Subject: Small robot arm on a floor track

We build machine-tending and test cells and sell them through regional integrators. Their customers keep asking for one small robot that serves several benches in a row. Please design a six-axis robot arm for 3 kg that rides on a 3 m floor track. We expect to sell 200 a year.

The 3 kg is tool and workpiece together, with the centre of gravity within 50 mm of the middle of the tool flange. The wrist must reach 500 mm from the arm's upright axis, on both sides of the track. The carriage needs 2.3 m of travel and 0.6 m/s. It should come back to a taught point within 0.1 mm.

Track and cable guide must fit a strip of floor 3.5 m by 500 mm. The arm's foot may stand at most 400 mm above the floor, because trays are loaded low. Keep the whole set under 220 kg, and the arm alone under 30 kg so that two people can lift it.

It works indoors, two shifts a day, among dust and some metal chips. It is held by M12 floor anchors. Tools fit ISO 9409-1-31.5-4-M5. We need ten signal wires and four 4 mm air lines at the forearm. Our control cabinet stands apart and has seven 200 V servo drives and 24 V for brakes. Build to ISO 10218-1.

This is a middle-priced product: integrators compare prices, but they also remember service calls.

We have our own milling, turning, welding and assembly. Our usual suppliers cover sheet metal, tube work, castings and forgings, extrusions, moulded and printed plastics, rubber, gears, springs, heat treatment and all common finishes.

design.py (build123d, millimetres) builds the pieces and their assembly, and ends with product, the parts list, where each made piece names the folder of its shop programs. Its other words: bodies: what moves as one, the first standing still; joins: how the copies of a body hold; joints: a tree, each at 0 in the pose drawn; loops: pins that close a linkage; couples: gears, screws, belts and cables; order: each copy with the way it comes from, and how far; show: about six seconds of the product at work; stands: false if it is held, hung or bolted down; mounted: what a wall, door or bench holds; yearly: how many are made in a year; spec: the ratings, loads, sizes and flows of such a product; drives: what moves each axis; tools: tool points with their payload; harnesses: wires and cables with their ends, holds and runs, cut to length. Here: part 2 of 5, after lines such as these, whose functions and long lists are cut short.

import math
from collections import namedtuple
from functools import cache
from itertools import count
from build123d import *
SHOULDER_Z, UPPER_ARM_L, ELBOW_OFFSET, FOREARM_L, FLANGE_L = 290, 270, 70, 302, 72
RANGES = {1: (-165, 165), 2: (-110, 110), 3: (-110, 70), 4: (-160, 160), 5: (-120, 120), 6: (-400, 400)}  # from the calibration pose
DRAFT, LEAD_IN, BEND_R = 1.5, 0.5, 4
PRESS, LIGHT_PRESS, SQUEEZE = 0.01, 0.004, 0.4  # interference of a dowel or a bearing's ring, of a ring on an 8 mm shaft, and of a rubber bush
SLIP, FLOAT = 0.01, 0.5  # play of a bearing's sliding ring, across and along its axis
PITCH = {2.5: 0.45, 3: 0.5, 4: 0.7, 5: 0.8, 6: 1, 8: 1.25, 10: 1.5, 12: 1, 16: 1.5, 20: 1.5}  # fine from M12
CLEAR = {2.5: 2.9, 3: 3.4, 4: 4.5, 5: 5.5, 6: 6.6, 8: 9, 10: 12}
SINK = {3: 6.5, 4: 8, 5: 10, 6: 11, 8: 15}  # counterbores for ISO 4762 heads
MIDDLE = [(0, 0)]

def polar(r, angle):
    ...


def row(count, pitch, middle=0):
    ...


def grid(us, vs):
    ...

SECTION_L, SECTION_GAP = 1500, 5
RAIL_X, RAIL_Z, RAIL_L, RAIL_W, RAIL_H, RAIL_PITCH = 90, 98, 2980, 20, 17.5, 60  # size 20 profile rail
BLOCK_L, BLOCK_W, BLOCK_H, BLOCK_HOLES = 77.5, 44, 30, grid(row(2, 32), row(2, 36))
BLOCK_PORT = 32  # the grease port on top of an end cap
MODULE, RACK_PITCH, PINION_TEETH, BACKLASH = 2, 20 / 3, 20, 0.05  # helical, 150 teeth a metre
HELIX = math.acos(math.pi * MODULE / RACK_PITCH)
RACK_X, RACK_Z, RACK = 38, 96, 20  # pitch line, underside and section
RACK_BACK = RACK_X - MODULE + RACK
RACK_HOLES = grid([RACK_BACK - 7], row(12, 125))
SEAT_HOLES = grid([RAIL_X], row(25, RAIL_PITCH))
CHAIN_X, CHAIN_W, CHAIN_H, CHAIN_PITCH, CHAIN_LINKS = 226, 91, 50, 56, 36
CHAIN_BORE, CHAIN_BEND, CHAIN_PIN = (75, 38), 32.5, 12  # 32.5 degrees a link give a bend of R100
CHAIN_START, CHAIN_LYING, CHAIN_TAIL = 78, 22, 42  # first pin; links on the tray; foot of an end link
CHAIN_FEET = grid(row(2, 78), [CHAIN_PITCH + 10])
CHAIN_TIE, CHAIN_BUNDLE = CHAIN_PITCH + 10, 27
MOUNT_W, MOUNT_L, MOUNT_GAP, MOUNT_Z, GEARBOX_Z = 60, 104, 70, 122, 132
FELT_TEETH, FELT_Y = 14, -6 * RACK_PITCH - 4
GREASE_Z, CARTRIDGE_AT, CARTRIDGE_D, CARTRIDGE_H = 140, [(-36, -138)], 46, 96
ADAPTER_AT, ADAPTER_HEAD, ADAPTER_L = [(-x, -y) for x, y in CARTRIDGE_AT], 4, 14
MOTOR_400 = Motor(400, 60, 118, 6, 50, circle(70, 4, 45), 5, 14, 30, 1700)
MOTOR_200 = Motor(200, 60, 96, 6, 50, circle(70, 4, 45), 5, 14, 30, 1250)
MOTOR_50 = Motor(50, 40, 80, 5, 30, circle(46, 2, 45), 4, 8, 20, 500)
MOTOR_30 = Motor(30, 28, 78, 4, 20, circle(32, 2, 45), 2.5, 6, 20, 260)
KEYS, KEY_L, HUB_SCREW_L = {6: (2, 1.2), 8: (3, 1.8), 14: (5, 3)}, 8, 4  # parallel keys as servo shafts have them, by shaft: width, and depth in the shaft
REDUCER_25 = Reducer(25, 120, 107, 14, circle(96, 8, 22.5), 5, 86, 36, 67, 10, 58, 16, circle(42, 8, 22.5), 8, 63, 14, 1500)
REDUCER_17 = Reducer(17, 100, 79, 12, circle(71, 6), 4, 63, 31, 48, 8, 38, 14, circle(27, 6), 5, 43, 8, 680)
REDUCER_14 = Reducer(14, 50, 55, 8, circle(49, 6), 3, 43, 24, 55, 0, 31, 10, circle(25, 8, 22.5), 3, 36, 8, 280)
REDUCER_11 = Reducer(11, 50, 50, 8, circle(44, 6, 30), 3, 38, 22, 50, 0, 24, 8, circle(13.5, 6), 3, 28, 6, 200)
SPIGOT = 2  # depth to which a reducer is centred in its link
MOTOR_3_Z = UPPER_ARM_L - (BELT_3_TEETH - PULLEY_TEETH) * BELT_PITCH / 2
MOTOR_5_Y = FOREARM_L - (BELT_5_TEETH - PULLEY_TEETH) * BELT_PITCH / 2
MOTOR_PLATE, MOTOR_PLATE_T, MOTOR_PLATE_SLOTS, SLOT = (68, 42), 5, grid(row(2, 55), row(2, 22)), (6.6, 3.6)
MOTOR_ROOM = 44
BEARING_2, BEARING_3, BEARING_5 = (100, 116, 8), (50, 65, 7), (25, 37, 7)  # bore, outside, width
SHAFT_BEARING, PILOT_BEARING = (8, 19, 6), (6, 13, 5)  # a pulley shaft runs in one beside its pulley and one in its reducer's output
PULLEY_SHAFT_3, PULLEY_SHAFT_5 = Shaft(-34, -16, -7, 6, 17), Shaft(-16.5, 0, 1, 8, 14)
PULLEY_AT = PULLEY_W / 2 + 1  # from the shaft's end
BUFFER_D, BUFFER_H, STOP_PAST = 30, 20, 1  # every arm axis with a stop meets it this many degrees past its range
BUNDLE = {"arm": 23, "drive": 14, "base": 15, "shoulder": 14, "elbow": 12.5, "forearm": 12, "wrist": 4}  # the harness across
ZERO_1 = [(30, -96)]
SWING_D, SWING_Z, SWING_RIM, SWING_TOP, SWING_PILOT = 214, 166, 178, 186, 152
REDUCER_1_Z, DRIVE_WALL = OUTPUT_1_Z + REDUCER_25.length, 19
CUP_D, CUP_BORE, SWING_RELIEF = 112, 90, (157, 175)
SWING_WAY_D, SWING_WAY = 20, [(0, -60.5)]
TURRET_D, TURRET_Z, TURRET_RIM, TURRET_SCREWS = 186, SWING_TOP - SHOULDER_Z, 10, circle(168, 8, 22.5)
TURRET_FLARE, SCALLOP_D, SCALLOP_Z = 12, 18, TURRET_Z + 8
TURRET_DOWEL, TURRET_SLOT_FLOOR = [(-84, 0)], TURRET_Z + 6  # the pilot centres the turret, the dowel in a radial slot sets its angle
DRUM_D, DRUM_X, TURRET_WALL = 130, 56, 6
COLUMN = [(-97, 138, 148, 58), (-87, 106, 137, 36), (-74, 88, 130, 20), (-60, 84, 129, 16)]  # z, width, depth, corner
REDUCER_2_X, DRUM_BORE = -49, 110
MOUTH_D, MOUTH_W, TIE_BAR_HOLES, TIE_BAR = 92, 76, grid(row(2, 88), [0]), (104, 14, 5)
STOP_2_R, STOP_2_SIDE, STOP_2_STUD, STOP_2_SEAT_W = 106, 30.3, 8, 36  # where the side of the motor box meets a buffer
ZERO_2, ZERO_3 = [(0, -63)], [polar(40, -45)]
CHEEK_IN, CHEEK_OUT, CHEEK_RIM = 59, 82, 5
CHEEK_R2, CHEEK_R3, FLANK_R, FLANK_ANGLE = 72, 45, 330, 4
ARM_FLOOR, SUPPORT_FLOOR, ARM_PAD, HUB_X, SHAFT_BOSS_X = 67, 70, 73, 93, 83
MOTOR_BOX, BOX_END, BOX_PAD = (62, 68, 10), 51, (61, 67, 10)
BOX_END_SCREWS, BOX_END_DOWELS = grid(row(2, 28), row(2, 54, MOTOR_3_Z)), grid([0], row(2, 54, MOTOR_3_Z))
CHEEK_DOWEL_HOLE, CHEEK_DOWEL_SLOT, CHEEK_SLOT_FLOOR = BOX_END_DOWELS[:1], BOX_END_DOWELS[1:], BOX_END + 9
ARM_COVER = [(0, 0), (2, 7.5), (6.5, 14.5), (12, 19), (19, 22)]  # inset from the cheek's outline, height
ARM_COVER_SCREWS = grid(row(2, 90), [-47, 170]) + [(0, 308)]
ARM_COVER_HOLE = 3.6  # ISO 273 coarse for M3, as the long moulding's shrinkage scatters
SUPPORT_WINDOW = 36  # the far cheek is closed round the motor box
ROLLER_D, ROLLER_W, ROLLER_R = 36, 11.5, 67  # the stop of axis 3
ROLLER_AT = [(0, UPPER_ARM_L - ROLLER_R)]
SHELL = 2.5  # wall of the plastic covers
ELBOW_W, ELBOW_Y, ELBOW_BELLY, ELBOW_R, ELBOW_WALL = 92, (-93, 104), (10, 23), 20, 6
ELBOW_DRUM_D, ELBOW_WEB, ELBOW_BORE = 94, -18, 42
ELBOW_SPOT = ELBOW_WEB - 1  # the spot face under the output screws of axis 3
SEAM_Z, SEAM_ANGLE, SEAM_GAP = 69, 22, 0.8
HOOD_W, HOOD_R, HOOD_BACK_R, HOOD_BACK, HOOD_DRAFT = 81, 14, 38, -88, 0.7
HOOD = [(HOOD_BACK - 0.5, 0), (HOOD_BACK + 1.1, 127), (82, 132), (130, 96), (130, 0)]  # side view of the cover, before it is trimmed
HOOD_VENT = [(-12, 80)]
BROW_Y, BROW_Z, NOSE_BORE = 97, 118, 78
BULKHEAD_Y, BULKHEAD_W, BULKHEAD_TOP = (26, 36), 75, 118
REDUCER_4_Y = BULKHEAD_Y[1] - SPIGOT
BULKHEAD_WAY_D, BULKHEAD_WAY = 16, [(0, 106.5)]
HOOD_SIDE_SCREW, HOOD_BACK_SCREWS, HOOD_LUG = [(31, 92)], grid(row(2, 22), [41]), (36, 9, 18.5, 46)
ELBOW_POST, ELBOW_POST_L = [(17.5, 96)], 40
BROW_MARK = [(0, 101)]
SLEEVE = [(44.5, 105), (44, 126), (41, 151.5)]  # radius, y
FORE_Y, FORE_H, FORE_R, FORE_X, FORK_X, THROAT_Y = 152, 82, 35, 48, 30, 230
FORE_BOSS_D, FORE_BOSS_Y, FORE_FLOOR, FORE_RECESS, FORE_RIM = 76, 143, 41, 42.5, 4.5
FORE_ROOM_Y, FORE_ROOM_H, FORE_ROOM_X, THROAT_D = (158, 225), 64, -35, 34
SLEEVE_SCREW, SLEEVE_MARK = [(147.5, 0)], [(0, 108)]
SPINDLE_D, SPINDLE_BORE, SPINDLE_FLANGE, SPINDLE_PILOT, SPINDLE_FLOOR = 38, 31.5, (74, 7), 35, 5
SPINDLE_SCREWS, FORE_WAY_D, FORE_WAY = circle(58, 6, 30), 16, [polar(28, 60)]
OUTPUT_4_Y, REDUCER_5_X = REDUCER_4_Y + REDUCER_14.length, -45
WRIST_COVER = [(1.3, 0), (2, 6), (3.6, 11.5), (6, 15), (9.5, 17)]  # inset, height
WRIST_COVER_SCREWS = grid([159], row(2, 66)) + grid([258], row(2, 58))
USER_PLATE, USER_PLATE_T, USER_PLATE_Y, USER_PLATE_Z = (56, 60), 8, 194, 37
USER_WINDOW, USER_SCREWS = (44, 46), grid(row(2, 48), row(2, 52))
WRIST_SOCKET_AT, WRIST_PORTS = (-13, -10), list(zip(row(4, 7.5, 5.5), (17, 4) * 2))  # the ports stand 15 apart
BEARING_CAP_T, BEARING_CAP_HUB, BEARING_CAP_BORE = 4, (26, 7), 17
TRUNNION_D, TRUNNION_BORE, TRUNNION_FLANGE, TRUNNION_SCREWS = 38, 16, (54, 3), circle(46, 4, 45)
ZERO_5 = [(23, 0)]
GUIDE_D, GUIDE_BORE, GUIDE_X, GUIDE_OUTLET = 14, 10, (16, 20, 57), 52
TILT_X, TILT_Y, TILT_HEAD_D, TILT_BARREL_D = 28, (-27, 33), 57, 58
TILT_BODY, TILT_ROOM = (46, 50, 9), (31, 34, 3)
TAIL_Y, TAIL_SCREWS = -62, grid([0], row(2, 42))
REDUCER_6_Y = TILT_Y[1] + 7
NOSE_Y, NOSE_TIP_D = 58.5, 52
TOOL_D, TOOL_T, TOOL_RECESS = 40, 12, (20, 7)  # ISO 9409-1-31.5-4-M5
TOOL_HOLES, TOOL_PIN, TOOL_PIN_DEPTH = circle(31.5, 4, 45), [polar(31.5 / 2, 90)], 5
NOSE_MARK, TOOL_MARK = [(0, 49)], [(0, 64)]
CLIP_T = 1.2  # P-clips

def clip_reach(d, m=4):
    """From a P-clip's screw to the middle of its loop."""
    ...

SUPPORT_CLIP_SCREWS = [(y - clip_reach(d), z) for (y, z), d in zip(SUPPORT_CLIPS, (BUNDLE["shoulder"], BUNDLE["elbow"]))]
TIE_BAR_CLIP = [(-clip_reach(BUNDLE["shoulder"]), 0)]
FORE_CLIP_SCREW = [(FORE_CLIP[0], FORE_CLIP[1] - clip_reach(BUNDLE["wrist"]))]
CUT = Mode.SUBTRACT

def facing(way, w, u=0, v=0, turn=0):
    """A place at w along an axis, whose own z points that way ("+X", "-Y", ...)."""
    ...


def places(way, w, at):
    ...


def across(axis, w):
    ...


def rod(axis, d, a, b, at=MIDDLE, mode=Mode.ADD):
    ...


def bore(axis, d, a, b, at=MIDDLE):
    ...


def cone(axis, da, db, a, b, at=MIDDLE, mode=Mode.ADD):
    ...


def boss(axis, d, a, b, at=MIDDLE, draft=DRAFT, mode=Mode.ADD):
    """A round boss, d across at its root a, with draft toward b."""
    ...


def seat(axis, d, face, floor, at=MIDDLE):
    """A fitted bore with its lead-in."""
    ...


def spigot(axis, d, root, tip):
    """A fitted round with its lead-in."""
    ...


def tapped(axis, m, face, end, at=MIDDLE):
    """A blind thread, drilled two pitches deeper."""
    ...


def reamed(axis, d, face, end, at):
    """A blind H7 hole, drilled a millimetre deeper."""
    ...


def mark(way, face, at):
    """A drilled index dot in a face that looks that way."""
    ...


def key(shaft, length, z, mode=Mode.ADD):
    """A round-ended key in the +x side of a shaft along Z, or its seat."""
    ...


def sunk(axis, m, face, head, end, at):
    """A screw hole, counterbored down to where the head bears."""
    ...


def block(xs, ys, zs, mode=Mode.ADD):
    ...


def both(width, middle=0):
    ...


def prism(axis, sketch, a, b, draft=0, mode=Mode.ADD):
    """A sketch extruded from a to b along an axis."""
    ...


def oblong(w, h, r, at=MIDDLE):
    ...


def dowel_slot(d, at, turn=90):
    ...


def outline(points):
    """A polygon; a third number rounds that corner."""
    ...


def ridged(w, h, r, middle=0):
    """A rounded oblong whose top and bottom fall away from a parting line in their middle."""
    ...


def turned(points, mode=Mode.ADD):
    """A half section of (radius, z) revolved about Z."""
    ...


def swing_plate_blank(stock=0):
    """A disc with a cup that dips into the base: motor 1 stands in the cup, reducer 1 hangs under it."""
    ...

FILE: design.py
def make_swing_plate():
    floor = REDUCER_1_Z + DRIVE_WALL
    with BuildPart() as plate:
        add(swing_plate_blank())
        spigot("Z", SWING_PILOT - 0.05, SWING_TOP, SWING_TOP + 3)
        bore("Z", CUP_BORE, floor, SWING_TOP + 3)
        seat("Z", REDUCER_25.pilot, REDUCER_1_Z, REDUCER_1_Z + REDUCER_25.back + 1)
        bore("Z", MOTOR_200.pilot, REDUCER_1_Z, floor)
        tapped("Z", 5, REDUCER_1_Z, REDUCER_1_Z + 12, REDUCER_25.holes)
        tapped("Z", 5, floor, floor - 9.5, MOTOR_200.holes)
        tapped("Z", 5, SWING_TOP, SWING_TOP - 13, TURRET_SCREWS)
        reamed("Z", 5, SWING_TOP, SWING_TOP - 11, TURRET_DOWEL)
        bore("Z", SWING_WAY_D, REDUCER_1_Z, SWING_TOP + 3, SWING_WAY)
        bore("Z", 5, SWING_Z, SWING_TOP, ZERO_1)
    return plate.part


def buffer_seat(side):
    """Where a buffer of axis 2 stands on the turret, in front (1) or behind (-1), square to the motor box as that arrives."""
    return Rot(-side * (RANGES[2][1] + STOP_PAST), 0, 0) * facing("+-"[side > 0] + "Y", side * (STOP_2_SIDE + BUFFER_H), 0, STOP_2_R)


def buffer_wedge(side, lift=0):
    """Side view of the block under that buffer."""
    (inner, high), (outer, low) = sorted((abs(p.Y), p.Z) for p in ((buffer_seat(side) * Pos(0, v, lift)).position for v in both(2 * BUFFER_D)))
    top = [(side * y, high + (low - high) * (y - inner) / (outer - inner)) for y in (DRUM_D / 2 - 4, TURRET_D / 2 - 2)]
    return outline([*top, *((y, TURRET_Z + 2) for y, _ in top[::-1])])


def turret_skin(stock=0):
    """A round flange, a column that flares into it, and the drum of axis 2; parted at x = 0."""
    rim, foot = TURRET_D / 2, TURRET_Z + TURRET_RIM
    with BuildPart() as skin:
        turned([(0, TURRET_Z), (rim, TURRET_Z), (rim, foot, 4), (DRUM_D / 2 - 10, foot + TURRET_FLARE), (0, foot + TURRET_FLARE)])
        loft([across("Z", z) * ridged(*size) for z, *size in COLUMN])
        prism("Z", ridged(*COLUMN[-1][1:]), COLUMN[-1][0], 0)
        for side in (-1, 1):
            boss("X", DRUM_D, 0, side * (DRUM_X + stock), draft=1.2)
            for x in both(STOP_2_SEAT_W):  # the seat's draft goes when the parting line is fettled
                prism("X", buffer_wedge(side, 0.2 * bool(stock)), 0, x, 1.1 * bool(stock))
        boss("X", 16, 0, DRUM_X + stock, ZERO_2)
    return skin.part


def turret_mouth(inset=0):
    """Motor 2 and the harness pass through it; the two flats leave metal for the tie bar's screws."""
    with BuildSketch() as mouth:
        Circle(MOUTH_D / 2 - inset)
        Rectangle(MOUTH_W - 2 * inset, MOUTH_D + 1, mode=Mode.INTERSECT)
        fillet(mouth.vertices(), 12 - inset)
    return mouth.sketch


def turret_room(stock=0):
    motor_x = REDUCER_2_X + DRIVE_WALL
    with BuildPart() as room:
        rod("X", DRUM_BORE, motor_x - 3, DRUM_X - TURRET_WALL)
        fillet(room.edges().filter_by(GeomType.CIRCLE), 4)
        loft([across("Z", z) * oblong(width - 2 * TURRET_WALL - 2, depth - 2 * TURRET_WALL - 1, corner - TURRET_WALL)
              for z, width, depth, corner in (*COLUMN, (0, *COLUMN[-1][1:]))], ruled=True)
        turned([(0, TURRET_Z - 8), (SWING_PILOT / 2 - 3, TURRET_Z - 8), (SWING_PILOT / 2 - 3, TURRET_Z + 6, 3), (50, TURRET_Z + 12), (0, TURRET_Z + 12)])
        prism("X", turret_mouth(), 0, CHEEK_OUT)
        prism("X", turret_mouth(1), REDUCER_2_X, motor_x + stock, mode=CUT)  # the motor's pad, solid with the wall: it shuts the reducer's grease in
    return room.part


def make_turret():
    end = CHEEK_IN + BEARING_2[2]
    with BuildPart() as turret:
        add(turret_skin())
        rod("X", BEARING_2[0] + 5, DRUM_X, CHEEK_IN)
        spigot("X", BEARING_2[0] + PRESS, CHEEK_IN, end)
        add(turret_room(), mode=CUT)
        seat("Z", SWING_PILOT, TURRET_Z, TURRET_Z + 4)
        bore("Z", SCALLOP_D, SCALLOP_Z, TURRET_Z + TURRET_RIM + TURRET_FLARE, TURRET_SCREWS)  # the flange stands between them as ribs
        bore("Z", CLEAR[5], TURRET_Z, SCALLOP_Z, TURRET_SCREWS)
        prism("Z", dowel_slot(5, TURRET_DOWEL, turn=0), TURRET_Z, TURRET_SLOT_FLOOR, mode=CUT)
        bore("X", REDUCER_25.d + 1, -DRUM_X, REDUCER_2_X)
        seat("X", REDUCER_25.pilot, REDUCER_2_X, REDUCER_2_X + REDUCER_25.back + 1)
        bore("X", MOTOR_200.pilot, REDUCER_2_X, 0)
        bore("X", 5, REDUCER_2_X, REDUCER_2_X + DRIVE_WALL, MOTOR_200.holes)
        tapped("X", 5, REDUCER_2_X, REDUCER_2_X + 12, REDUCER_25.holes)
        tapped("X", 3, end, end - 8, TIE_BAR_HOLES)
        reamed("X", 4, DRUM_X, DRUM_X - 6, ZERO_2)
        with Locations(buffer_seat(1), buffer_seat(-1)):
            Hole(4, STOP_2_STUD)
            Hole((8 - PITCH[8]) / 2, STOP_2_STUD + 2 * PITCH[8])
    return turret.part


def make_tie_bar():
    """Spans the turret's mouth: it keeps the support bearing on and carries the harness clip on axis 2."""
    length, width, t = TIE_BAR
    with BuildPart() as bar:
        prism("Z", oblong(length, width, 4), 0, t)
        bore("Z", CLEAR[3], 0, t, TIE_BAR_HOLES)
        bore("Z", 4, 0, t, TIE_BAR_CLIP)
    return bar.part


# ================================================================ upper arm
AXIS_3 = [(0, UPPER_ARM_L)]


def pear(inset=0):
    """Side view of a cheek: a round on each axis, a hollow flank above axis 2, then straight."""
    line = CHEEK_R3 + polar(UPPER_ARM_L, FLANK_ANGLE)[1]
    angle = FLANK_ANGLE + math.degrees(math.acos((line + FLANK_R) / (CHEEK_R2 + FLANK_R)))
    low = Vector(polar(CHEEK_R2 - inset, angle))
    waist = Vector(polar(CHEEK_R2 + FLANK_R, angle)) - Vector(polar(FLANK_R + inset, FLANK_ANGLE))
    high = Vector(0, UPPER_ARM_L) + Vector(polar(CHEEK_R3 - inset, FLANK_ANGLE))
    low_2, waist_2, high_2 = (Vector(-p.X, p.Y) for p in (low, waist, high))
    with BuildSketch() as sketch:
        with BuildLine():
            ThreePointArc(low_2, (0, inset - CHEEK_R2), low)
            RadiusArc(low, waist, FLANK_R + inset)
            Line(waist, high)
            ThreePointArc(high, (0, UPPER_ARM_L + CHEEK_R3 - inset), high_2)
            Line(high_2, waist_2)
            RadiusArc(waist_2, low_2, FLANK_R + inset)
        make_face()
    return sketch.sketch


def cheek(side, floor, stock):
    """A tray that opens outward, with bosses for its cover's screws."""
    rim = side * (CHEEK_OUT + stock)
    with BuildPart() as tray:
        prism("X", pear((CHEEK_IN - CHEEK_OUT) * math.tan(math.radians(DRAFT))), side * CHEEK_IN, rim, DRAFT)
        with BuildPart(mode=CUT) as pocket:
            prism("X", pear(CHEEK_RIM), rim, side * floor, 2)
            fillet(pocket.edges().group_by(Axis.X)[0 if side > 0 else -1], 3)
        boss("X", 12, side * (floor - 1), rim, ARM_COVER_SCREWS, 2)
    return tray.part


def upper_arm_skin(stock=0):
    """The near cheek, which both reducers are screwed to, and the box of motor 3."""
    root = 1 - ARM_FLOOR
    with BuildPart() as skin:
        add(cheek(-1, ARM_FLOOR, stock))
        prism("X", oblong(*MOTOR_BOX, [(0, MOTOR_3_Z)]), -CHEEK_IN, BOX_END + stock, 1.05)
        boss("X", REDUCER_25.d + 13, root, -77, draft=5)
        boss("X", REDUCER_25.nose + 19, -77, -HUB_X - stock, draft=8)
        prism("X", oblong(MOTOR_BOX[0] - 2, MOTOR_PLATE[0] + 8, 8, [(0, MOTOR_3_Z)]), root, -ARM_PAD - stock, 5)
        boss("X", REDUCER_17.d + 8, root, -ARM_PAD, AXIS_3, 2)
        boss("X", 32, -ARM_PAD, -SHAFT_BOSS_X - stock, AXIS_3, 8)
        if stock:
            boss("X", REDUCER_17.d + 4, -CHEEK_IN, stock - CHEEK_IN, AXIS_3, 10)
    return skin.part


def make_upper_arm():
    output = REDUCER_2_X - REDUCER_25.length
    lip = PULLEY_SHAFT_3.collar - CHEEK_IN - SHAFT_BEARING[2]
    with BuildPart() as arm:
        add(upper_arm_skin())
        prism("X", oblong(MOTOR_ROOM, MOTOR_ROOM, 4, [(0, MOTOR_3_Z)]), -CHEEK_OUT, CHEEK_OUT, mode=CUT)
        bore("X", REDUCER_25.d + 3, -CHEEK_IN, REDUCER_2_X - REDUCER_25.flange - 6.5)
        bore("X", REDUCER_25.nose + 3, -CHEEK_IN, output + SPIGOT)
        seat("X", REDUCER_25.out, output + SPIGOT, output)
        bore("X", CLEAR[8], output, -HUB_X, REDUCER_25.out_holes)
        seat("X", REDUCER_17.pilot, -CHEEK_IN, -CHEEK_IN - REDUCER_17.back - 1, AXIS_3)
        seat("X", SHAFT_BEARING[1] - PRESS, -CHEEK_IN - REDUCER_17.back - 1, lip, AXIS_3)
        bore("X", SHAFT_BEARING[1] - 2, lip, -SHAFT_BOSS_X, AXIS_3)
        bore("X", 4, -CHEEK_IN, -ARM_PAD, [(u, UPPER_ARM_L + v) for u, v in REDUCER_17.holes])
        tapped("X", 3, -ARM_PAD, 8 - ARM_PAD, [(v, MOTOR_3_Z + u) for u, v in MOTOR_PLATE_SLOTS])
        tapped("X", 3, -CHEEK_OUT, 8 - CHEEK_OUT, ARM_COVER_SCREWS)
        tapped("X", 5, BOX_END, BOX_END - 12, BOX_END_SCREWS)
        reamed("X", 4, BOX_END, BOX_END - 8, BOX_END_DOWELS)
    return arm.part


def support_cheek_blank(stock=0):
    """The far cheek, with a pad that meets the motor box."""
    with BuildPart() as blank:
        add(cheek(1, SUPPORT_FLOOR, stock))
        prism("X", oblong(*BOX_PAD, [(0, MOTOR_3_Z)]), CHEEK_IN, BOX_END - stock, DRAFT)
    return blank.part


def make_support_cheek():
    """It carries the harness and runs on a bearing on each axis, whose outer ring slides: the reducers alone fix the links along the axes."""
    with BuildPart() as support:
        add(support_cheek_blank())
        for (_, outside, width), at in ((BEARING_2, MIDDLE), (BEARING_3, AXIS_3)):
            seat("X", outside + SLIP, CHEEK_IN, CHEEK_IN + width + FLOAT, at)
            bore("X", outside - 4, CHEEK_IN, SUPPORT_FLOOR, at)
        bore("X", SUPPORT_WINDOW, BOX_END, SUPPORT_FLOOR, [(0, MOTOR_3_Z)])
        sunk("X", 5, SUPPORT_FLOOR, SUPPORT_FLOOR - 5, BOX_END, BOX_END_SCREWS)
        sunk("X", 8, SUPPORT_FLOOR, SUPPORT_FLOOR - 5, CHEEK_IN, ROLLER_AT)
        bore("X", 4, BOX_END, CHEEK_OUT, CHEEK_DOWEL_HOLE + SUPPORT_CLIP_SCREWS + ZERO_2 + [(u, UPPER_ARM_L + v) for u, v in ZERO_3])
        prism("X", dowel_slot(4, CHEEK_DOWEL_SLOT), BOX_END, CHEEK_SLOT_FLOOR, mode=CUT)
        tapped("X", 3, CHEEK_OUT, CHEEK_OUT - 8, ARM_COVER_SCREWS)
    return support.part


def cover_skin(shape, rows, screws):
    """A domed side cover over the outline `shape`, with a well for each screw."""
    with BuildPart() as skin:
        loft([across("Z", height) * shape(inset) for inset, height in rows])
        cone("Z", 6.6, 7.6, SHELL, rows[-1][1] + 1, screws, CUT)
    return skin.part


def cover_room(shape, rows, screws):
    inner = [(rows[0][0] + SHELL - 0.1, -1)]
    for before, (inset, height), after in zip(rows, rows[1:], rows[2:]):
        slope = math.atan2(after[0] - before[0], after[1] - before[1])
        inner.append((inset + SHELL * math.cos(slope), height - SHELL * math.sin(slope)))
    inner.append((rows[-1][0] + SHELL / 4, rows[-1][1] - SHELL))
    with BuildPart() as room:
        loft([across("Z", height) * shape(inset) for inset, height in inner])
        cone("Z", 10.4, 11.6, -1, rows[-1][1], screws, CUT)
    return room.part


def side_cover(shape, rows, screws, hole=CLEAR[3]):
    with BuildPart() as cover:
        add(cover_skin(shape, rows, screws))
        add(cover_room(shape, rows, screws), mode=CUT)
        bore("Z", hole, 0, SHELL, screws)
    return cover.part


def make_arm_cover():
    return side_cover(pear, ARM_COVER, ARM_COVER_SCREWS, ARM_COVER_HOLE)


def make_motor_plate():
    """Carries a belt motor and slides in its slots to tension the belt."""
    with BuildPart() as plate:
        with BuildSketch():
            RectangleRounded(*MOTOR_PLATE, 3)
            with Locations(*MOTOR_PLATE_SLOTS):
                SlotOverall(*SLOT, mode=CUT)
        extrude(amount=MOTOR_PLATE_T)
        bore("Z", MOTOR_50.pilot + 0.2, 0, MOTOR_PLATE_T)
        bore("Z", MOTOR_50.screw, 0, MOTOR_PLATE_T, MOTOR_50.holes)
    return plate.part


def pulley_shaft_section(s):
    r, tight, pilot = (SHAFT_BEARING[0] - SLIP) / 2, (SHAFT_BEARING[0] + LIGHT_PRESS) / 2, (PILOT_BEARING[0] - SLIP) / 2
    start, rim, step, tip = s.collar - SHAFT_BEARING[2], SHAFT_BEARING[0] / 2 + 1, s.pilot - FLOAT, s.pilot + PILOT_BEARING[2]
    return [(0, s.end), (r - LEAD_IN, s.end), (r, s.end + LEAD_IN), (r, start - LEAD_IN), (tight, start), (tight, s.collar), (rim, s.collar),
            (rim, s.shoulder), (r, s.shoulder), (r, step), (pilot, step), (pilot, tip - LEAD_IN), (pilot - LEAD_IN, tip), (0, tip)]


def pulley_shaft(s):
    """From a belt pulley to a wave generator, with a key for each."""
    with BuildPart() as shaft:
        turned(pulley_shaft_section(s))
        for z in (s.end + PULLEY_AT, s.key):
            key(SHAFT_BEARING[0], KEY_L, z, CUT)
    return shaft.part


def make_elbow_shaft():
    return pulley_shaft(PULLEY_SHAFT_3)


def make_wrist_shaft():
    return pulley_shaft(PULLEY_SHAFT_5)


# ================================================================ elbow
SEAM = Plane((0, 0, SEAM_Z), x_dir=(1, 0, 0), z_dir=(0, *polar(1, 90 + SEAM_ANGLE)))
AXIS_4 = [(0, ELBOW_OFFSET)]


def pillow(side_view, width, r, draft=0, lean=0):
    """A side view drawn out to both sides of x = 0, with its edges rounded; its sides may lean in toward the top."""
    with BuildPart() as body:
        prism("X", side_view, 0, width / 2 + 2, draft)
        split(bisect_by=Plane((width / 2, *HOOD_SIDE_SCREW[0]), z_dir=(1, 0, math.radians(lean))), keep=Keep.BOTTOM)
        fillet(body.faces().sort_by(Axis.X)[-1].edges(), r)
        mirror(about=Plane.YZ)
    return body.part


def elbow_hull(inset, front):
    """The boat-shaped housing before its top is cut along the seam, or the room inside it."""
    back, r, far = ELBOW_Y[0] + inset, ELBOW_R + 4 - inset, ELBOW_Y[1] + 30
    side_view = outline([(back, ELBOW_BELLY[0] + inset, r), (far, ELBOW_BELLY[1] + 2 + inset, r), (far, 160, r), (back, 160, r)])
    with BuildPart() as hull:
        add(pillow(side_view, ELBOW_W - 2 * inset, ELBOW_R - inset, DRAFT))
        split(bisect_by=across("Y", front))
    return hull.part


def elbow_land():
    """Side view of the land on the drum's far end; the stop roller meets its two flanks."""
    wrap = STOP_PAST + math.degrees(math.asin(ROLLER_D / 2 / ROLLER_R))
    front, back = RANGES[3][1] - 90 + wrap, RANGES[3][0] + 270 - wrap
    with BuildSketch() as land:
        with BuildLine():
            arc = CenterArc(MIDDLE[0], ROLLER_R + 6, front, back - front)
            Polyline(arc @ 1, MIDDLE[0], arc @ 0)
        make_face()
        offset(amount=DRUM_X * math.tan(math.radians(1.1)) - 0.2, kind=Kind.INTERSECTION)
        fillet(land.vertices(), 3)
    return land.sketch


def elbow_drum(stock=0):
    with BuildPart() as drum:
        for side in (-1, 1):
            boss("X", ELBOW_DRUM_D + 2, 0, side * (DRUM_X + stock), draft=1.1)
        prism("X", elbow_land(), 0, DRUM_X, 1.1)
    return drum.part


def elbow_blank(stock=0):
    """The casting: hull and drum, hollowed, with the brow, the bulkhead of axis 4 and a lug standing up into the cover."""
    lug_w, lug_t, lug_foot, lug_top = HOOD_LUG
    lug_y = HOOD_BACK + SHELL + 0.3
    with BuildPart() as blank:
        add(elbow_hull(0, ELBOW_Y[1]))
        add(elbow_drum(stock))
        split(bisect_by=SEAM, keep=Keep.BOTTOM)
        with BuildPart(mode=CUT):
            add(elbow_hull(ELBOW_WALL, BROW_Y))
            rod("X", ELBOW_DRUM_D, -DRUM_X, ELBOW_WEB, mode=CUT)
            block(both(ELBOW_W), (BULKHEAD_Y[0] + 1, BULKHEAD_Y[1] - 1), (0, 2 * BULKHEAD_TOP), CUT)
            block(both(lug_w), (ELBOW_Y[0], lug_y + lug_t), (0, lug_top), CUT)
            rod("X", ELBOW_DRUM_D - 14, ELBOW_WEB, DRUM_X - 11)
        prism("Y", oblong(BULKHEAD_W, 2 * (BULKHEAD_TOP - ELBOW_OFFSET - 10), 10, [(0, ELBOW_OFFSET + 10)]), BULKHEAD_Y[0] + 1, BULKHEAD_Y[1] - 1)
        rod("Y", REDUCER_14.d + 7, BULKHEAD_Y[1] - 1, BULKHEAD_Y[1], AXIS_4)
        prism("Y", oblong(MOTOR_ROOM - 2, MOTOR_ROOM - 2, 9, AXIS_4), BULKHEAD_Y[0] - stock, BULKHEAD_Y[0] + 1)
        prism("Y", oblong(HOOD_W, 50, HOOD_R, [(0, BROW_Z - 25)]), BROW_Y, ELBOW_Y[1])
        bore("Y", NOSE_BORE, BROW_Y - 1, ELBOW_Y[1], AXIS_4)
        prism("Y", oblong(lug_w, lug_top - lug_foot, 2, [(0, (lug_foot + lug_top) / 2)]), lug_y, lug_y + lug_t)
    return blank.part

def make_elbow_housing():
    output, end = REDUCER_17.length - CHEEK_IN, CHEEK_IN + BEARING_3[2]
    with BuildPart() as housing:
        add(elbow_blank())
        rod("X", BEARING_3[0] + 4, DRUM_X, CHEEK_IN)
        spigot("X", BEARING_3[0] + PRESS, CHEEK_IN, end)
        seat("X", ELBOW_BORE, end, 0)
        bore("X", REDUCER_17.d + 3, -DRUM_X, output - SPIGOT)
        seat("X", REDUCER_17.out, output - SPIGOT, output)
        bore("X", CLEAR[5], output, ELBOW_WEB, REDUCER_17.out_holes)
        bore("X", REDUCER_17.out, ELBOW_SPOT, ELBOW_WEB)
        reamed("X", 4, DRUM_X, DRUM_X - 6, ZERO_3)
        mark("+Z", BROW_Z, BROW_MARK)
        seat("Y", REDUCER_14.d, BULKHEAD_Y[1], REDUCER_4_Y, AXIS_4)
        bore("Y", MOTOR_50.pilot, *BULKHEAD_Y, AXIS_4)
        bore("Y", 3, *BULKHEAD_Y, [(u, ELBOW_OFFSET + v) for u, v in REDUCER_14.holes])
        bore("Y", 4, *BULKHEAD_Y, [(u, ELBOW_OFFSET + v) for u, v in MOTOR_50.holes] + ELBOW_POST)
        bore("Y", BULKHEAD_WAY_D, *BULKHEAD_Y, BULKHEAD_WAY)
        bore("Y", 3, ELBOW_Y[0], ELBOW_Y[0] + 20, HOOD_BACK_SCREWS)
        for side in (-1, 1):
            tapped("X", 3, side * BULKHEAD_W / 2, side * (BULKHEAD_W / 2 - 6), HOOD_SIDE_SCREW)
    return housing.part


def hood(inset):
    """The elbow cover before it is trimmed at the seam, or the room inside it."""
    with BuildSketch() as side_view:
        add(outline([(*HOOD[0], HOOD_R + 2), (*HOOD[1], HOOD_BACK_R), *((*p, HOOD_R + 2) for p in HOOD[2:])]))
        if inset:
            offset(amount=-inset)
    with BuildPart() as body:
        add(pillow(side_view.sketch, HOOD_W - 2 * inset, HOOD_R - inset, lean=HOOD_DRAFT))
        split(bisect_by=Plane((0, BROW_Y - SEAM_GAP - inset, BROW_Z), z_dir=(0, -1, -math.radians(HOOD_DRAFT))))
        if inset:
            rod("Y", NOSE_BORE + 4, BROW_Y - 5, BROW_Y, AXIS_4)
    return body.part


def make_elbow_cover():
    with BuildPart() as cover:
        add(hood(0))
        add(hood(SHELL), mode=CUT)
        split(bisect_by=SEAM.offset(SEAM_GAP))
        bore("X", CLEAR[3], *both(ELBOW_W), HOOD_SIDE_SCREW)
        bore("Y", CLEAR[3], ELBOW_Y[0], 0, HOOD_BACK_SCREWS + HOOD_VENT)
    return cover.part


# ================================================================ forearm
AXIS_5 = [(FOREARM_L, 0)]


def spindle_section():
    """Outside and inside of the spindle as (radius, distance along axis 4)."""
    start, flange, pilot = OUTPUT_4_Y - SPIGOT, FORE_BOSS_Y - SPINDLE_FLANGE[1], SPINDLE_PILOT / 2 - 0.02
    return [(0, OUTPUT_4_Y), (REDUCER_14.out / 2, OUTPUT_4_Y), (REDUCER_14.out / 2, start + LEAD_IN), (REDUCER_14.out / 2 + LEAD_IN, start),
            (SPINDLE_D / 2, start), (SPINDLE_D / 2, flange), (SPINDLE_FLANGE[0] / 2, flange), (SPINDLE_FLANGE[0] / 2, FORE_BOSS_Y),
            (pilot, FORE_BOSS_Y), (pilot, FORE_BOSS_Y + 3 - LEAD_IN), (pilot - LEAD_IN, FORE_BOSS_Y + 3),
            (SPINDLE_BORE / 2, FORE_BOSS_Y + 3), (SPINDLE_BORE / 2, OUTPUT_4_Y + SPINDLE_FLOOR), (0, OUTPUT_4_Y + SPINDLE_FLOOR)]


def make_spindle():
    """From reducer 4 to the forearm; the harness coils round it."""
    with BuildPart() as spindle:
        turned(spindle_section())
        bore("Z", 18, OUTPUT_4_Y, FORE_Y)
        bore("Z", CLEAR[3], OUTPUT_4_Y, OUTPUT_4_Y + SPINDLE_FLOOR, REDUCER_14.out_holes)
        flange = FORE_BOSS_Y - SPINDLE_FLANGE[1]
        sunk("Z", 4, flange, flange + 4, FORE_BOSS_Y, SPINDLE_SCREWS)
        bore("Z", FORE_WAY_D, flange, FORE_BOSS_Y, [(u, -v) for u, v in FORE_WAY])
    return spindle.part


def make_neck_sleeve():
    (r0, y0), (r1, y1), (r2, y2) = SLEEVE
    with BuildPart() as sleeve:
        with BuildSketch(Plane.XZ):
            with BuildLine():
                ThreePointArc(*SLEEVE)
                Polyline((r2, y2), (FORE_BOSS_D / 2 + 0.2, y2), (FORE_BOSS_D / 2 + 0.2, FORE_BOSS_Y - 2), (r1 - SHELL, y1), (r0 - SHELL, y0), (r0, y0))
            make_face()
        revolve(axis=Axis.Z)
        screw = [(0, SLEEVE_SCREW[0][0])]
        bore("X", CLEAR[3], -r0, r0, screw)
        for side in (-1, 1):
            bore("X", SINK[3], side * (r2 - 0.5), side * r0, screw)
        mark("-Y", -r0, SLEEVE_MARK)
    return sleeve.part


def prong(inset=0):
    """Side view of the forearm: it tapers from its square back to a round on axis 5."""
    run = FOREARM_L - FORE_Y
    angle = math.degrees(math.atan2(FORE_H / 2, -run) - math.acos(FORE_R / math.hypot(run, FORE_H / 2)))
    u, v = polar(FORE_R - inset, angle)
    back = FORE_Y + inset
    high = v + (FOREARM_L + u - back) * u / v
    with BuildSketch() as sketch:
        with BuildLine():
            Polyline((FOREARM_L + u, v), (back, high), (back, -high), (FOREARM_L + u, -v))
            ThreePointArc((FOREARM_L + u, -v), (FOREARM_L + FORE_R - inset, 0), (FOREARM_L + u, v))
        make_face()
        fillet(sketch.vertices().group_by(Axis.X)[0], 9 - inset / 2)
    return sketch.sketch


def forearm_skin(stock=0):
    with BuildPart() as skin:
        prism("X", prong(), 0, FORE_X + stock, DRAFT)
        with BuildPart(mode=CUT):
            prism("X", prong(FORE_RIM + 1.3), FORE_X + stock, FORE_RECESS, 3)
            boss("X", 10, FORE_RECESS, FORE_X + stock, WRIST_COVER_SCREWS, 3, CUT)
        mirror(about=Plane.YZ)
        rod("Y", FORE_BOSS_D, FORE_BOSS_Y, FORE_Y + 3)
        boss("X", REDUCER_14.d + 9, -FORE_FLOOR, -FORE_X - stock, AXIS_5, 3)
    return skin.part


def forearm_room():
    """The room of motor 5, open to both sides, and the gap between the prongs."""
    with BuildPart() as room:
        prism("X", oblong(FORE_ROOM_Y[1] - FORE_ROOM_Y[0], FORE_ROOM_H, 12, [(sum(FORE_ROOM_Y) / 2, 0)]), FORE_ROOM_X, FORE_RECESS)
        prism("X", oblong(MOTOR_ROOM, MOTOR_ROOM, 4, [(MOTOR_5_Y, 0)]), -FORE_RECESS, 0)
        prism("Z", oblong(2 * FORK_X, 130, 6, [(0, THROAT_Y + 65)]), *both(FORE_H + 30))
        rod("Y", THROAT_D, MOTOR_5_Y, THROAT_Y + 1)
    return room.part


def motor_5_seat():
    return oblong(MOTOR_PLATE[0] + 5, MOTOR_ROOM + 2, 4.5, [(MOTOR_5_Y, 0)])


def make_forearm():
    ledge = REDUCER_5_X + REDUCER_14.flange
    on_top = [(0, USER_PLATE_Y)]
    with BuildPart() as forearm:
        add(forearm_skin())
        add(forearm_room(), mode=CUT)
        prism("X", motor_5_seat(), -FORE_FLOOR, -FORE_X, mode=CUT)
        bore("X", TRUNNION_FLANGE[0] + 1, FORE_FLOOR, FORE_X, AXIS_5)
        seat("Y", SPINDLE_PILOT, FORE_BOSS_Y, FORE_ROOM_Y[0] + 1)
        tapped("Y", 4, FORE_BOSS_Y, FORE_BOSS_Y + 10.5, SPINDLE_SCREWS)
        bore("Y", FORE_WAY_D, FORE_BOSS_Y, FORE_ROOM_Y[0] + 14, FORE_WAY)
        seat("X", REDUCER_14.d, -FORE_X, ledge, AXIS_5)
        bore("X", REDUCER_14.nose + 0.5, ledge, 0, AXIS_5)
        bore("X", 3, ledge, 0, [(FOREARM_L + u, v) for u, v in REDUCER_14.holes])
        bore("X", 3, -FORE_FLOOR, FORE_ROOM_X, [(MOTOR_5_Y + u, v) for u, v in MOTOR_PLATE_SLOTS if u < 0])
        tapped("X", 3, -FORE_FLOOR, FORE_ROOM_X, [(MOTOR_5_Y + u, v) for u, v in MOTOR_PLATE_SLOTS if u > 0])
        seat("X", TRUNNION_D, FORE_FLOOR, 0, AXIS_5)
        bore("X", 3, FORE_FLOOR, 0, [(FOREARM_L + u, v) for u, v in TRUNNION_SCREWS + ZERO_5])
        bore("X", 4, FORE_RECESS, 0, FORE_CLIP_SCREW)
        for side in (-1, 1):
            tapped("X", 3, side * FORE_X, side * (FORE_X - 7), WRIST_COVER_SCREWS)
            tapped("X", 3, side * FORE_BOSS_D / 2, side * (FORE_BOSS_D / 2 - 7), SLEEVE_SCREW)
        prism("Z", oblong(USER_PLATE[0] + 1, USER_PLATE[1] + 1, 4.5, on_top), USER_PLATE_Z, FORE_H, mode=CUT)
        prism("Z", oblong(*USER_WINDOW, 6, on_top), FORE_ROOM_H / 2 - 4, FORE_H, mode=CUT)
        tapped("Z", 3, USER_PLATE_Z, USER_PLATE_Z - 8, [(u, USER_PLATE_Y + v) for u, v in USER_SCREWS])
    return forearm.part


def make_wrist_cover():
    return side_cover(prong, WRIST_COVER, WRIST_COVER_SCREWS)


def make_user_plate():
    """The user's socket and four M5 air ports, on top of the forearm."""
    with BuildPart() as plate:
        prism("Z", oblong(*USER_PLATE, 4), 0, USER_PLATE_T)
        bore("Z", CLEAR[3], 0, USER_PLATE_T, USER_SCREWS)
        bore("Z", 16, 0, USER_PLATE_T, [WRIST_SOCKET_AT])
        bore("Z", 5, 0, USER_PLATE_T, WRIST_PORTS)
    return plate.part


def bearing_cap_section():
    r, rim, (hub, high), deep = (SHAFT_BEARING[1] - PRESS) / 2, REDUCER_14.d / 2 - 0.02, BEARING_CAP_HUB, SHAFT_BEARING[2]
    lip = BEARING_CAP_BORE / 2
    return [(lip, deep), (r, deep), (r, LEAD_IN), (r + LEAD_IN, 0), (rim - LEAD_IN, 0), (rim, LEAD_IN), (rim, BEARING_CAP_T),
            (hub / 2, BEARING_CAP_T), (hub / 2, high), (lip, high)]


def make_bearing_cap():
    """Closes reducer 5 and carries the bearing beside its pulley."""
    with BuildPart() as cap:
        turned(bearing_cap_section())
        bore("Z", CLEAR[3], 0, BEARING_CAP_T, REDUCER_14.holes)
    return cap.part


def trunnion_section():
    tip, r, body, (flange, t) = TILT_X - BEARING_5[2], (BEARING_5[0] - SLIP) / 2, TRUNNION_D / 2 - 0.02, TRUNNION_FLANGE
    return [(TRUNNION_BORE / 2, tip), (r - LEAD_IN, tip), (r, tip + LEAD_IN), (r, TILT_X + FLOAT), (r + 1.5, TILT_X + FLOAT), (r + 1.5, FORK_X),
            (body - LEAD_IN, FORK_X), (body, FORK_X + LEAD_IN), (body, FORE_FLOOR), (flange / 2, FORE_FLOOR), (flange / 2, FORE_FLOOR + t),
            (TRUNNION_BORE / 2 + 2, FORE_FLOOR + t), (TRUNNION_BORE / 2, FORE_FLOOR + t - 2)]


def make_trunnion():
    """The wrist's support bearing slides on it; motor 6 is wired through it."""
    with BuildPart() as trunnion:
        turned(trunnion_section())
        bore("Z", CLEAR[3], FORE_FLOOR, FORE_X, TRUNNION_SCREWS + ZERO_5)
    return trunnion.part


# ================================================================ wrist
def tilt_skin(stock=0):
    """A barrel on axis 5, crossed by the motor's square tube and the round head of axis 6."""
    with BuildPart() as skin:
        prism("Y", ridged(*TILT_BODY), TILT_Y[0] - stock, 5)
        for side in (-1, 1):
            boss("X", TILT_BARREL_D, 0, side * (TILT_X + stock))
        cone("Y", TILT_HEAD_D - 6, TILT_HEAD_D, 0, TILT_Y[1])
        if stock:
            rod("Y", TILT_HEAD_D, TILT_Y[1], TILT_Y[1] + stock)
        else:
            block(both(2 * TILT_X), TILT_Y, both(2 * TILT_BARREL_D), Mode.INTERSECT)
    return skin.part


def make_tilting_housing():
    output = REDUCER_5_X + REDUCER_14.length
    with BuildPart() as housing:
        add(tilt_skin())
        prism("Y", oblong(*TILT_ROOM), *TILT_Y, mode=CUT)
        bore("X", REDUCER_14.nose + 2, -TILT_X, output - SPIGOT)
        seat("X", REDUCER_14.out, output - SPIGOT, output)
        bore("X", CLEAR[3], output, 0, REDUCER_14.out_holes)
        bore("X", BEARING_5[1] - 4, output + 3.5, TILT_X)  # the way in for the reducer's screws, and their seat
        seat("X", BEARING_5[1] - PRESS, TILT_X, TILT_X - BEARING_5[2])
        seat("Y", REDUCER_11.d + 2, TILT_Y[1], TILT_Y[1] - SPIGOT)
        tapped("Y", 3, TILT_Y[1], TILT_Y[1] - 10, REDUCER_11.holes)
        tapped("Y", 3, TILT_Y[0], TILT_Y[0] + 7, TAIL_SCREWS)
        reamed("X", 3, TILT_X, TILT_X - 4, ZERO_5)
    return housing.part


def make_lead_guide():
    """Turns with the wrist and takes motor 6's leads out through the trunnion; they are pressed through a slot into its outlet, which grips them."""
    foot, root, tip = GUIDE_X
    with BuildPart() as guide:
        rod("Z", BEARING_5[1] - 4.2, foot, root)
        rod("Z", GUIDE_D, root, tip)
        bore("Z", GUIDE_BORE, foot, tip)
        fillet(guide.edges().filter_by(GeomType.CIRCLE).group_by(SortBy.RADIUS)[0], 1)
        bore("X", BUNDLE["wrist"], 0, GUIDE_D, [(0, GUIDE_OUTLET)])
        block((0, GUIDE_D), both(BUNDLE["wrist"] / 2), (GUIDE_OUTLET, tip), CUT)
    return guide.part


def make_motor_cap():
    """Covers the encoder of motor 6."""
    w, h, r = TILT_BODY
    with BuildPart() as cap:
        prism("Y", oblong(w, h, r), TILT_Y[0], TAIL_Y, 2)
        fillet(cap.edges().group_by(Axis.Y)[0], 5)
        with BuildPart(mode=CUT) as room:
            prism("Y", oblong(w - 2 * SHELL, h - 2 * SHELL, r - SHELL), TILT_Y[0], TAIL_Y + SHELL, 2)
            fillet(room.edges().group_by(Axis.Y)[0], 5 - SHELL)
            prism("Y", oblong(SINK[3] + 4, 16, 5, [(u, v * 1.14) for u, v in TAIL_SCREWS]), TILT_Y[0], TAIL_Y, mode=CUT)
        prism("Y", oblong(SINK[3], 12, 3, [(u, v * 1.14) for u, v in TAIL_SCREWS]), TILT_Y[0] - SHELL, TAIL_Y, mode=CUT)
        bore("Y", CLEAR[3], TILT_Y[0], TAIL_Y, TAIL_SCREWS)
    return cap.part


def motor_flange_section():
    back, rim, r = TILT_Y[1], TILT_HEAD_D / 2, REDUCER_11.d / 2
    pilot = r + 0.98
    return [(MOTOR_30.pilot / 2, back - 1.5), (pilot - LEAD_IN, back - 1.5), (pilot, back - 1), (pilot, back), (rim, back), (rim, REDUCER_6_Y + SPIGOT),
            (r + LEAD_IN, REDUCER_6_Y + SPIGOT), (r, REDUCER_6_Y + SPIGOT - LEAD_IN), (r, REDUCER_6_Y), (MOTOR_30.pilot / 2, REDUCER_6_Y)]


def make_motor_flange():
    """Centres motor 6 and its reducer on the tilting housing."""
    with BuildPart() as flange:
        turned(motor_flange_section())
        bore("Z", CLEAR[3], 0, REDUCER_6_Y, REDUCER_11.holes)
        bore("Z", MOTOR_30.screw, 0, REDUCER_6_Y, MOTOR_30.holes)
    return flange.part


def nose_ring_section():
    back, shoulder = REDUCER_6_Y + SPIGOT + 0.3, REDUCER_6_Y + REDUCER_11.flange
    wide, narrow = REDUCER_11.d / 2 + 0.1, REDUCER_11.nose / 2 + 0.2
    return [(narrow, shoulder), (wide, shoulder), (wide, back), (TILT_HEAD_D / 2, back), (TILT_HEAD_D / 2, shoulder + 4),
            (NOSE_TIP_D / 2 + 1, NOSE_Y), (wide + 0.4, NOSE_Y), (wide + 0.4, NOSE_Y - 4), (narrow, NOSE_Y - 4)]


def make_nose_ring():
    with BuildPart() as ring:
        turned(nose_ring_section())
        bore("Z", CLEAR[3], REDUCER_6_Y, NOSE_Y, REDUCER_11.holes)
        mark("-Y", -TILT_HEAD_D / 2, NOSE_MARK)
    return ring.part


def tool_flange_section():
    back, r, hub, (recess, deep) = FLANGE_L - TOOL_T, TOOL_D / 2, REDUCER_11.out / 2, TOOL_RECESS
    return [(4, back + SPIGOT), (hub, back + SPIGOT), (hub, back + LEAD_IN), (hub + LEAD_IN, back), (r - LEAD_IN, back), (r, back + LEAD_IN),
            (r, FLANGE_L - LEAD_IN), (r - LEAD_IN, FLANGE_L), (recess / 2 + LEAD_IN, FLANGE_L), (recess / 2, FLANGE_L - LEAD_IN),
            (recess / 2, FLANGE_L - deep), (4, FLANGE_L - deep)]


def make_tool_flange():
    with BuildPart() as flange:
        turned(tool_flange_section())
        bore("Z", CLEAR[3], 0, FLANGE_L, REDUCER_11.out_holes)
        bore("Z", 5, 0, FLANGE_L, TOOL_HOLES)
        reamed("Z", 5, FLANGE_L, FLANGE_L - TOOL_PIN_DEPTH, TOOL_PIN)
        mark("-Y", -TOOL_D / 2, TOOL_MARK)
    return flange.part


# ================================================================ bought: fasteners
CAP_HEADS = {2.5: (4.5, 2), 3: (5.5, 2.5), 4: (7, 3), 5: (8.5, 4), 6: (10, 5), 8: (13, 6), 10: (16, 8)}  # ISO 4762: across, key
BUTTON_HEADS = {3: (5.7, 1.65, 2), 4: (7.6, 2.2, 2.5), 6: (10.5, 3.3, 4), 8: (14, 4.4, 5)}  # ISO 7380: across, high, key


def hexagon(flats):
    with BuildSketch() as sketch:
        RegularPolygon(flats / 2, 6, major_radius=False, rotation=30)
    return sketch.sketch


def screw_size(name):
    standard, size = name.split()
    return (standard, *(float(n) for n in size[1:].split("x")))


@cache
def make_screw(name):
    standard, m, length = screw_size(name)
    with BuildPart() as screw:
        rod("Z", m, -length, 0)
        if standard == "ISO4762":
            (d, flats), high = CAP_HEADS[m], m
            rod("Z", d, 0, high)
        elif standard == "ISO7380":
            d, high, flats = BUTTON_HEADS[m]
            turned([(0, 0), (d / 2, 0), (d / 2, high / 4), (d / 3, high, high / 2), (0, high)])
        else:
            high, flats = 0, m / 2
        prism("Z", hexagon(flats), high, high - 0.4 * m, mode=CUT)
    return screw.part


def make_nut(m, flats, high, collar=0):
    with BuildPart() as nut:
        prism("Z", hexagon(flats), 0, high)
        rod("Z", flats - 0.5, 0, high + collar)
        bore("Z", m, 0, high + collar)
    return nut.part


def make_ring(inside, outside, width):
    with BuildPart() as ring:
        rod("Z", outside, 0, width)
        bore("Z", inside, 0, width)
    return ring.part


def make_inner_ring(size):
    inside, outside, width = size
    with BuildPart() as ring:
        rod("Z", (inside + outside) / 2 - 0.05, 0, width)
        rod("Z", (inside + 3 * outside) / 4, *both(width / 2, width / 2))  # the row of balls
        bore("Z", inside, 0, width)
    return ring.part


def make_outer_ring(size):
    inside, outside, width = size
    with BuildPart() as ring:
        add(make_ring((inside + outside) / 2 + 0.05, outside, width))
        bore("Z", (inside + 3 * outside) / 4 + 0.1, *both(width / 2 + 0.1, width / 2))  # their raceway
    return ring.part


def make_dowel(d, length, thread=0):
    with BuildPart() as dowel:
        rod("Z", d, 0, length)
        chamfer(dowel.edges().filter_by(GeomType.CIRCLE), d / 10)
        if thread:  # for the puller
            bore("Z", thread - PITCH[thread], length, length - d)
    return dowel.part


def make_post(m, flats, length):
    with BuildPart() as post:
        prism("Z", hexagon(flats), 0, length)
        rod("Z", m, -6, 0)
        bore("Z", m, length, length - 2 * m)
    return post.part


def make_clip(d, m=4):
    centre, width = [(clip_reach(d, m), d / 2 + CLIP_T)], both(2.5 * m)
    with BuildPart() as clip:
        block((-m - 0.5, clip_reach(d)), width, (0, 2 * CLIP_T))
        rod("Y", d + 2 * CLIP_T - 0.1, *width, centre)
        bore("Y", d, *width, centre)
        bore("Z", CLEAR[m], 0, 2 * CLIP_T)
    return clip.part


def make_bush(inside, outside, length):
    with BuildPart() as bush:
        turned([(inside / 2, 0, 1), ((outside + SQUEEZE) / 2, 0), ((outside + SQUEEZE) / 2, length), (inside / 2, length, 1)])
    return bush.part


def make_buffer(d, high, m, stud):
    with BuildPart() as buffer:
        turned([(0, -stud), (m / 2, -stud), (m / 2, 0), (d / 2, 0), (d / 2, high, d / 8), (0, high)])
    return buffer.part


def make_stop_roller():
    with BuildPart() as roller:
        turned([(4, 0), (8, 0), (8, 0.5), (ROLLER_D / 2, 0.5, 1), (ROLLER_D / 2, ROLLER_W, 1), (4, ROLLER_W)])
    return roller.part


def make_shaft_key():
    with BuildPart() as feather:
        key(SHAFT_BEARING[0], KEY_L, 0)
    return feather.part


def make_throat_plug():
    with BuildPart() as plug:
        turned([(0, 0), (THROAT_D / 2 - 2, 0), (THROAT_D / 2 - 2, -5), ((THROAT_D + SQUEEZE) / 2, -5), ((THROAT_D + SQUEEZE) / 2, 0),
                (THROAT_D / 2 + 2, 0), (THROAT_D / 2 + 2, 1.5, 1), (0, 1.5)])
    return plug.part


# ================================================================ bought: guides, rack and chain
def rail_section(play=0):
    w, waist = RAIL_W / 2 + play, 7.3 + play
    half = [(w, 0), (w, 7.9 + play), (waist, 10.2), (waist, 11.9), (w, 14 - play), (w, 16.6 + play), (w - 0.9, RAIL_H + play)]
    return outline(half + [(-x, z) for x, z in half[::-1]])


RAIL_HOLES = grid([0], row(2 * len(SEAT_HOLES), RAIL_PITCH))
RAIL_HEAD_Z, RACK_HEAD_Z = RAIL_H - 8.5, RACK - 5.3


def make_rail():
    with BuildPart() as rail:
        prism("Y", rail_section(), *both(RAIL_L))
        with Locations(*places("+Z", RAIL_H, RAIL_HOLES)):
            CounterBoreHole(3, 4.75, RAIL_H - RAIL_HEAD_Z, RAIL_H)
    return rail.part


def make_ball_block():
    with BuildPart() as runner:
        block(both(BLOCK_W), both(50.5), (4.6, BLOCK_H))
        block(both(BLOCK_W - 1.4), both(BLOCK_L), (4.6, BLOCK_H - 1.3))  # end caps with wipers
        rod("Z", 7, BLOCK_H - 2, BLOCK_H, [(0, BLOCK_PORT)])  # the grease port's O-ring, as it is squeezed
        bore("Z", 3, BLOCK_H, RAIL_H, [(0, BLOCK_PORT)])
        prism("Y", rail_section(0.05), *both(BLOCK_L), mode=CUT)
        bore("Z", 5, BLOCK_H, BLOCK_H - 6, BLOCK_HOLES)
    return runner.part


def make_rack():
    flank, shift = math.tan(math.radians(20)) / math.cos(HELIX), RACK * math.tan(HELIX)
    gap = [(RACK_X + x, side * (RACK_PITCH / 4 - x * flank)) for x, side in ((-MODULE, -1), (1.25 * MODULE, -1), (1.25 * MODULE, 1), (-MODULE, 1))]
    teeth = [(x, y + at - shift / 2) for at in row(round(SECTION_L / RACK_PITCH) + 3, RACK_PITCH) for x, y in gap]
    with BuildPart() as rack:
        extrude(outline([(RACK_BACK, teeth[0][1]), *teeth, (RACK_BACK, teeth[-1][1])]), RACK / math.cos(HELIX), Vector(0, shift, RACK).normalized())
        block((0, RAIL_X), both(SECTION_L), (-1, RACK + 1), Mode.INTERSECT)
        with Locations(*places("+Z", RACK, RACK_HOLES)):
            CounterBoreHole(CLEAR[5] / 2, SINK[5] / 2, RACK - RACK_HEAD_Z, RACK)
    return rack.part


def helical_wheel(teeth, width):
    """Involute teeth; one of them points along x at z = 0, half way up."""
    r = teeth * RACK_PITCH / (2 * math.pi)
    pressure = math.atan(math.tan(math.radians(20)) / math.cos(HELIX))
    base, root, tip, twist = r * math.cos(pressure), r - 1.25 * MODULE, r + MODULE, math.degrees(width * math.tan(HELIX) / r)

    def flank(radius, middle, side):
        roll = math.acos(min(base / radius, 1))
        half = (RACK_PITCH / 2 - BACKLASH) / (2 * r) + math.tan(pressure) - pressure - math.tan(roll) + roll
        return polar(radius, middle + side * math.degrees(half))

    with BuildSketch(Plane.XY.offset(-width / 2)) as wheel:
        with BuildLine():
            for middle in (360 * k / teeth - twist / 2 for k in range(teeth)):
                for side in (-1, 1):
                    Line(flank(root, middle, side), flank(base, middle, side))
                    for low, high in ((base, r), (r, tip)):  # a single arc would stand 0.02 proud of the involute
                        ThreePointArc(*(flank(radius, middle, side) for radius in (low, (low + high) / 2, high)))
                Line(flank(tip, middle, -1), flank(tip, middle, 1))
                Line(flank(root, middle, 1), flank(root, middle + 360 / teeth, -1))
        make_face()
    return Solid.extrude_linear_with_rotation(wheel.sketch.face(), (0, 0, -width / 2), (0, 0, width), twist)


PINION_W, PINION_Z, KEY = 18, RACK_Z + RACK / 2, 5
SHAFT_END = GEARBOX_Z - PINION_Z + PINION_W / 2 - 0.5  # short of the pinion's face, so that the washer clamps it


def make_pinion():
    with BuildPart() as pinion:
        add(helical_wheel(PINION_TEETH, PINION_W))
        bore("Z", MOTOR_400.shaft, -RACK, RACK)
        block((0, MOTOR_400.shaft / 2 + 2.3), both(KEY), (-RACK, RACK), CUT)
    return pinion.part


def make_felt_pinion():
    with BuildPart() as pinion:
        add(helical_wheel(FELT_TEETH, PINION_W))
        bore("Z", 10.1, -RACK, RACK)
    return pinion.part


def make_felt_axle():
    low, high = (PINION_Z - MOUNT_Z + z for z in both(PINION_W + 0.2))
    with BuildPart() as axle:
        turned([(0, low - 3), (7, low - 3), (7, low), (5, low), (5, high), (7, high), (7, 0), (3, 0), (3, 9), (1, 9), (1, high - 9), (0, high - 9)])
        bore("X", 1.5, -5, 5, [(0, high - 7)])
    return axle.part


def make_cartridge():
    r = CARTRIDGE_D / 2
    with BuildPart() as cartridge:
        turned([(0, -10), (5, -10), (5, 0), (10, 0), (10, 6), (r, 16, 3), (r, CARTRIDGE_H, 4), (0, CARTRIDGE_H)])
    return cartridge.part


def make_grease_nipple():
    with BuildPart() as nipple:
        turned([(0, -6), (3, -6), (3, 12), (2.2, 14), (3.25, 16.5, 1.5), (2, 19), (0, 19)])
        prism("Z", hexagon(7), 0, 12)
        bore("Z", 2, -6, 18)
    return nipple.part


def make_grease_adapter():
    with BuildPart() as adapter:
        rod("Z", 16, -ADAPTER_L, 0)
        prism("Z", hexagon(22), 0, ADAPTER_HEAD)
        bore("Z", 10, ADAPTER_HEAD, ADAPTER_HEAD - 11)
        bore("Z", 2.5, -ADAPTER_L, 0)
    return adapter.part


def make_chain_link(end=0):
    """Eyes at y = 0, pins one pitch toward -y; it bends toward +z. end: 1 is the fixed end link, -1 the moving one."""
    (inside, clear), r, pins = CHAIN_BORE, CHAIN_H / 2, -CHAIN_PITCH
    seam, waist = (inside + CHAIN_W) / 4, (pins + r + 0.5, -r - 0.5)
    with BuildPart() as link:
        for xs, centre, far in (((seam + 0.1, CHAIN_W / 2), 0, waist[0]), ((inside / 2, seam - 0.1), pins, waist[1])):
            rod("X", CHAIN_H, *xs, [(centre, 0)])
            block(xs, (centre, far), (-r, r))
        block((inside / 2 - 1, CHAIN_W / 2), waist, (-r, r))
        rod("X", CHAIN_PIN, inside / 2, CHAIN_W / 2, [(pins, 0)])
        bore("X", CHAIN_PIN + 0.3, 0, CHAIN_W)
        with BuildSketch(Plane.YZ):  # two lids, and curved tongues that close the gaps to the next link
            with Locations((pins, 0)):
                Circle(r - 3.4)
                Circle(clear / 2, mode=CUT)
                Rectangle(24, CHAIN_H, mode=Mode.INTERSECT)
            with Locations((pins + 10, r - 5), (pins + 10, 5 - r)):
                Rectangle(4, 6)
            for length, z in ((CHAIN_PITCH - 2, 1.5 - r), (CHAIN_PITCH - 16, r - 1.5)):
                with Locations((pins / 2, z)):
                    Rectangle(length, 3)
        extrude(amount=inside / 2 - 0.3)
        mirror(about=Plane.YZ)
        if end:
            pin = pins if end > 0 else 0
            cut, tie = pin + end * (CHAIN_PITCH - 15), pin + end * CHAIN_TIE
            block(both(CHAIN_W), (cut, cut + end * CHAIN_PITCH), (-r, r), CUT)
            block(both(CHAIN_W), (cut - end * 6, cut + end * CHAIN_TAIL), (-end * (r + 0.5), -end * (r - 5.5)))
            block(both(inside - 12), both(6, tie - end * 11), (-end * r, -end * CHAIN_BUNDLE / 2))
            for x in row(3, 24):  # a comb for cable ties
                block(both(12, x), both(16, tie), (-end * CHAIN_BUNDLE / 2, -end * (CHAIN_BUNDLE / 2 + 4)))
            bore("Z", CLEAR[5], -CHAIN_H, CHAIN_H, [(u, pin + end * v) for u, v in CHAIN_FEET])
    return link.part
